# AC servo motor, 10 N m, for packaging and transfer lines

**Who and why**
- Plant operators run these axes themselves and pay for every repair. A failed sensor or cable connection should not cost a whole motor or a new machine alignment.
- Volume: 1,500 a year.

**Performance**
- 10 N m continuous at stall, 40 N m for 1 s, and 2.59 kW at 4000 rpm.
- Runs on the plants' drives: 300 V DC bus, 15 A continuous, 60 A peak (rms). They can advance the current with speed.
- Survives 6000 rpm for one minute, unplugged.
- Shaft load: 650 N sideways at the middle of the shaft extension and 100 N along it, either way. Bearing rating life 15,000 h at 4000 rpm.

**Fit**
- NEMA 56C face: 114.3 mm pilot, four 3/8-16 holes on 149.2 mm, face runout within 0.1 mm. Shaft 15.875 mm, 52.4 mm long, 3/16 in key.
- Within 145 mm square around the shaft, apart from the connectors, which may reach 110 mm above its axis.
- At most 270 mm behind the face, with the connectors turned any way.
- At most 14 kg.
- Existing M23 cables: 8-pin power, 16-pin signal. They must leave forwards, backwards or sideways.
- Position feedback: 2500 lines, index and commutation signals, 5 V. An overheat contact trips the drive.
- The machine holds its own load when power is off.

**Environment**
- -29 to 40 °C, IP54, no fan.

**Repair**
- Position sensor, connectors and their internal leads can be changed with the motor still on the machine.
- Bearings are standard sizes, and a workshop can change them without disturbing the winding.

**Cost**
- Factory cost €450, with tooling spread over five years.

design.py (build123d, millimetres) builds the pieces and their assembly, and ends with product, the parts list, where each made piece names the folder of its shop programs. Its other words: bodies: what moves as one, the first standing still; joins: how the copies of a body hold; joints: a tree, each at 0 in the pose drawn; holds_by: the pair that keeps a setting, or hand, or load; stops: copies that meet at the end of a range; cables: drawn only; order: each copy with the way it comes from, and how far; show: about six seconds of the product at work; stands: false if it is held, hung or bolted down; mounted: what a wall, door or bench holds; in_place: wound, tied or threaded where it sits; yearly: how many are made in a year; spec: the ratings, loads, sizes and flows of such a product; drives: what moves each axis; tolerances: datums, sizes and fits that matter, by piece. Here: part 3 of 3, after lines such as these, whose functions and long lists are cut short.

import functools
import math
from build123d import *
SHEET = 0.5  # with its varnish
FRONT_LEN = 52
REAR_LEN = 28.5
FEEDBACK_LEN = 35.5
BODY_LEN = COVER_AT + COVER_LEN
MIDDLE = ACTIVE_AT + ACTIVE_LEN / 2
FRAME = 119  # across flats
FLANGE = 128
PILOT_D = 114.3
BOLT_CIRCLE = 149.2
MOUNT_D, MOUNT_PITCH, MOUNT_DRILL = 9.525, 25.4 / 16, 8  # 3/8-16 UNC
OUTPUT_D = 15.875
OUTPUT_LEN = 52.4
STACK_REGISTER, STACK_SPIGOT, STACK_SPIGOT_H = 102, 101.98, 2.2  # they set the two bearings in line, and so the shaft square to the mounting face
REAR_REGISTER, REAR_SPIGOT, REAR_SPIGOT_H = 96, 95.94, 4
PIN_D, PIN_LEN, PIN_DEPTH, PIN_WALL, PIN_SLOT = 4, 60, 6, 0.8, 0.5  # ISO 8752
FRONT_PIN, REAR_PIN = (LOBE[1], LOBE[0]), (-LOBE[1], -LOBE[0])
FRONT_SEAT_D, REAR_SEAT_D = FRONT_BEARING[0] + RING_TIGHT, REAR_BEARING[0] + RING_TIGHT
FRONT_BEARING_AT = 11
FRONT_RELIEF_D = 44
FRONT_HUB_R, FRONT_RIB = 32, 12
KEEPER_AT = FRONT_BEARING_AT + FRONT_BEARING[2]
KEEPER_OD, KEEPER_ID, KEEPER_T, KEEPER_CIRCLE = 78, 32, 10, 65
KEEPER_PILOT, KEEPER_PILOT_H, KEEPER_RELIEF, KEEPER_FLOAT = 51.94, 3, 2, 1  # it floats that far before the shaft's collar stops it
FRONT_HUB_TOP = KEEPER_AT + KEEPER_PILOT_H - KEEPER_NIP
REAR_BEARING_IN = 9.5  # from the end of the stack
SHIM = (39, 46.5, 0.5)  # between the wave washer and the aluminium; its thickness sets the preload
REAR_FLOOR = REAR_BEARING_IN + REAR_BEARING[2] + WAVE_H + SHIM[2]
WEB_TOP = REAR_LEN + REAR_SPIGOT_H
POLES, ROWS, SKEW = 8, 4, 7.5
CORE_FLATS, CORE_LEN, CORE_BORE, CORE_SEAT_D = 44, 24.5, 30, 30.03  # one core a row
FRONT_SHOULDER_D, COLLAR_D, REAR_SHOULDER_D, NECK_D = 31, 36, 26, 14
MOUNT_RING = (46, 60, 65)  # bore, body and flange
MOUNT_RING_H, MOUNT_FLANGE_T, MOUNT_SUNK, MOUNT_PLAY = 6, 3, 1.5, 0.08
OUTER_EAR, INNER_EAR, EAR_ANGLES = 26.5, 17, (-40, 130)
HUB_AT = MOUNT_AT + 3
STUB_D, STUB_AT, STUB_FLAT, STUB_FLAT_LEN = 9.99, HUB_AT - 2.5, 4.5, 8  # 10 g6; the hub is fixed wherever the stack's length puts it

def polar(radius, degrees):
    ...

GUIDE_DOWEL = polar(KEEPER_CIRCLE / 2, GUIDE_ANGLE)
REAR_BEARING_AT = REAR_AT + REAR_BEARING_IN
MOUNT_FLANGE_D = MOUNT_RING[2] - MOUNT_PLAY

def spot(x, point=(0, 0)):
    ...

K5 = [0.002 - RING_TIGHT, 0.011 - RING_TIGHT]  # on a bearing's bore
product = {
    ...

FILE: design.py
    # The wave washer takes the chain from the front bearing to the rear housing: 0.25 of the stack and four faces at 0.1, of its 1.6 each way
    "tolerances": {
        "Front housing": {"general": "ISO 2768-mK", "datums": [[*polar(BOLT_CIRCLE / 2 - MOUNT_D, 45), 0], [0, 0, FRONT_BEARING_AT + 5]], "features": [
            {"at": [0, 0, FRONT_BEARING_AT + 5], "size": "H7", "ra": 0.8},
            {"at": [PILOT_D / 2, 0, -1], "size": [-0.076, 0], "position": 0.1},  # NEMA MG 1: rabbet of a C face
            {"at": [STACK_SPIGOT / 2, 0, FRONT_LEN + 1], "size": "h7", "position": 0.05}, {"at": [*FRONT_PIN, FRONT_LEN - PIN_DEPTH / 2], "size": "H12", "position": 0.1},
            {"at": [0, FRAME / 2 - 2, FRONT_LEN], "place": 0.1}, {"at": [FRONT_RELIEF_D / 2 + 2, 0, FRONT_BEARING_AT], "place": 0.05},
            {"at": [*polar(FRONT_HUB_R - 2, 135), FRONT_HUB_TOP], "place": 0.05}]},
        "End lamination": {"general": "ISO 2768-mK", "datums": [[0, FRAME / 2 - 3, 0], [STACK_REGISTER / 2, 0, SHEET / 2]], "features": [
            {"at": [STACK_REGISTER / 2, 0, SHEET / 2], "size": "H7"}]},
        "Rear housing": {"general": "ISO 2768-mK", "datums": [[0, FRAME / 2 - 2, 0], [STACK_SPIGOT / 2, 0, -1]], "features": [
            {"at": [STACK_SPIGOT / 2, 0, -1], "size": "h7"}, {"at": [*REAR_PIN, PIN_DEPTH / 2], "size": "H12", "position": 0.1},
            {"at": [0, 0, REAR_BEARING_IN + 3], "size": "H6", "position": 0.03, "ra": 0.8},
            {"at": [REAR_SPIGOT / 2, 0, REAR_LEN + 2], "size": "h8", "position": 0.1},
            {"at": [MOUNT_RING[2] / 2, 0, WEB_TOP - MOUNT_SUNK / 2], "size": "H8", "position": 0.08},
            {"at": [SHIM[0] / 2, 0, REAR_FLOOR], "place": 0.1}]},
        "Feedback housing": {"general": "ISO 2768-mK", "datums": [[0, FRAME / 2 - 3, 0], [REAR_REGISTER / 2, 0, REAR_SPIGOT_H - 1]], "features": [
            {"at": [REAR_REGISTER / 2, 0, REAR_SPIGOT_H - 1], "size": "H8"}, {"at": [REAR_REGISTER / 2, 0, FEEDBACK_LEN - REAR_SPIGOT_H + 1], "size": "H8", "position": 0.1}]},
        "Rear cover": {"general": "ISO 2768-mK", "datums": [[0, FRAME / 2 - 3, 0], [REAR_SPIGOT / 2, 0, -2]], "features": [
            {"at": [REAR_SPIGOT / 2, 0, -2], "size": "h8"}]},
        "Bearing keeper": {"general": "ISO 2768-mK", "datums": [[FRONT_RELIEF_D / 2 + 2, 0, 0], [KEEPER_PILOT / 2, 0, KEEPER_PILOT_H / 2]], "features": [
            {"at": [KEEPER_PILOT / 2, 0, KEEPER_PILOT_H / 2], "size": "h8"}, {"at": [*GUIDE_DOWEL, KEEPER_T / 2], "size": "H7", "position": 0.1},
            {"at": [*polar(KEEPER_CIRCLE / 2, 135), KEEPER_PILOT_H], "place": 0.05}]},
        "Encoder ring": {"general": "ISO 2768-mK", "datums": [[0, OUTER_EAR, 0], [MOUNT_FLANGE_D / 2, 0, MOUNT_FLANGE_T / 2]], "features": [
            {"at": [MOUNT_FLANGE_D / 2, 0, MOUNT_FLANGE_T / 2], "size": "h8"}]},
        "Rotor core": {"general": "ISO 2768-fK", "datums": [[0, CORE_FLATS / 2 - 3, 0], [0, CORE_BORE / 2, CORE_LEN / 2]], "features": [
            {"at": [0, CORE_BORE / 2, CORE_LEN / 2], "size": "H6", "ra": 0.8},
            *[{"at": [*polar(CORE_FLATS / 2, 360 / POLES * k), CORE_LEN / 2], "place": 0.1} for k in range(POLES)]]},
        "Shaft": {"general": "ISO 2768-mK", "datums": [[FRONT_SHOULDER_D / 2 - 1, 0, KEEPER_AT], [FRONT_SEAT_D / 2, 0, FRONT_BEARING_AT + 5]], "features": [
            {"at": [FRONT_SEAT_D / 2, 0, FRONT_BEARING_AT + 5], "size": K5, "ra": 0.4},
            {"at": [CORE_SEAT_D / 2, 0, MIDDLE], "size": "h5", "position": 0.02, "ra": 0.8},
            {"at": [REAR_SEAT_D / 2, 0, REAR_BEARING_AT + 5], "size": K5, "position": 0.02, "ra": 0.4},
            {"at": [REAR_SHOULDER_D / 2 - 1, 0, REAR_BEARING_AT], "place": 0.1},
            {"at": [STUB_D / 2, 0, HUB_AT + 5], "size": [-0.004, 0.005], "position": 0.03, "ra": 0.8},  # g6 on the hub's bore
            {"at": [OUTPUT_D / 2, 0, -OUTPUT_LEN / 2], "size": [-0.013, 0], "position": 0.05, "ra": 0.8}]},  # NEMA MG 1: shaft end
    },
    "show": [{"move": {"shaft": 720}, "seconds": 1.5}, {"move": {"shaft": 270}, "seconds": 1}, {"move": {"power swivel": 180, "signal swivel": 180, "shaft": 630}, "seconds": 1.5},
             {"move": {"power swivel": 0, "signal swivel": 0, "shaft": 1440}, "seconds": 2}],
    "stands": False,
    "mounted": ["Front housing-1"],
    "spec": {"size": [OUTPUT_LEN + BODY_LEN, FLANGE, None], "grams": 12700, "volts": 300, "watts": 2590, "ip": 54, "rpm": 4000, "celsius": [-29, 40],
             "mates": [["Front housing-1", f"PCD {BOLT_CIRCLE}"]],
             "loads": [{"on": "Shaft-1", "newtons": 650, "way": [0, 0, -1], "at": spot(-OUTPUT_LEN / 2)}, {"joint": "shaft", "newton_metres": 40}]},
}
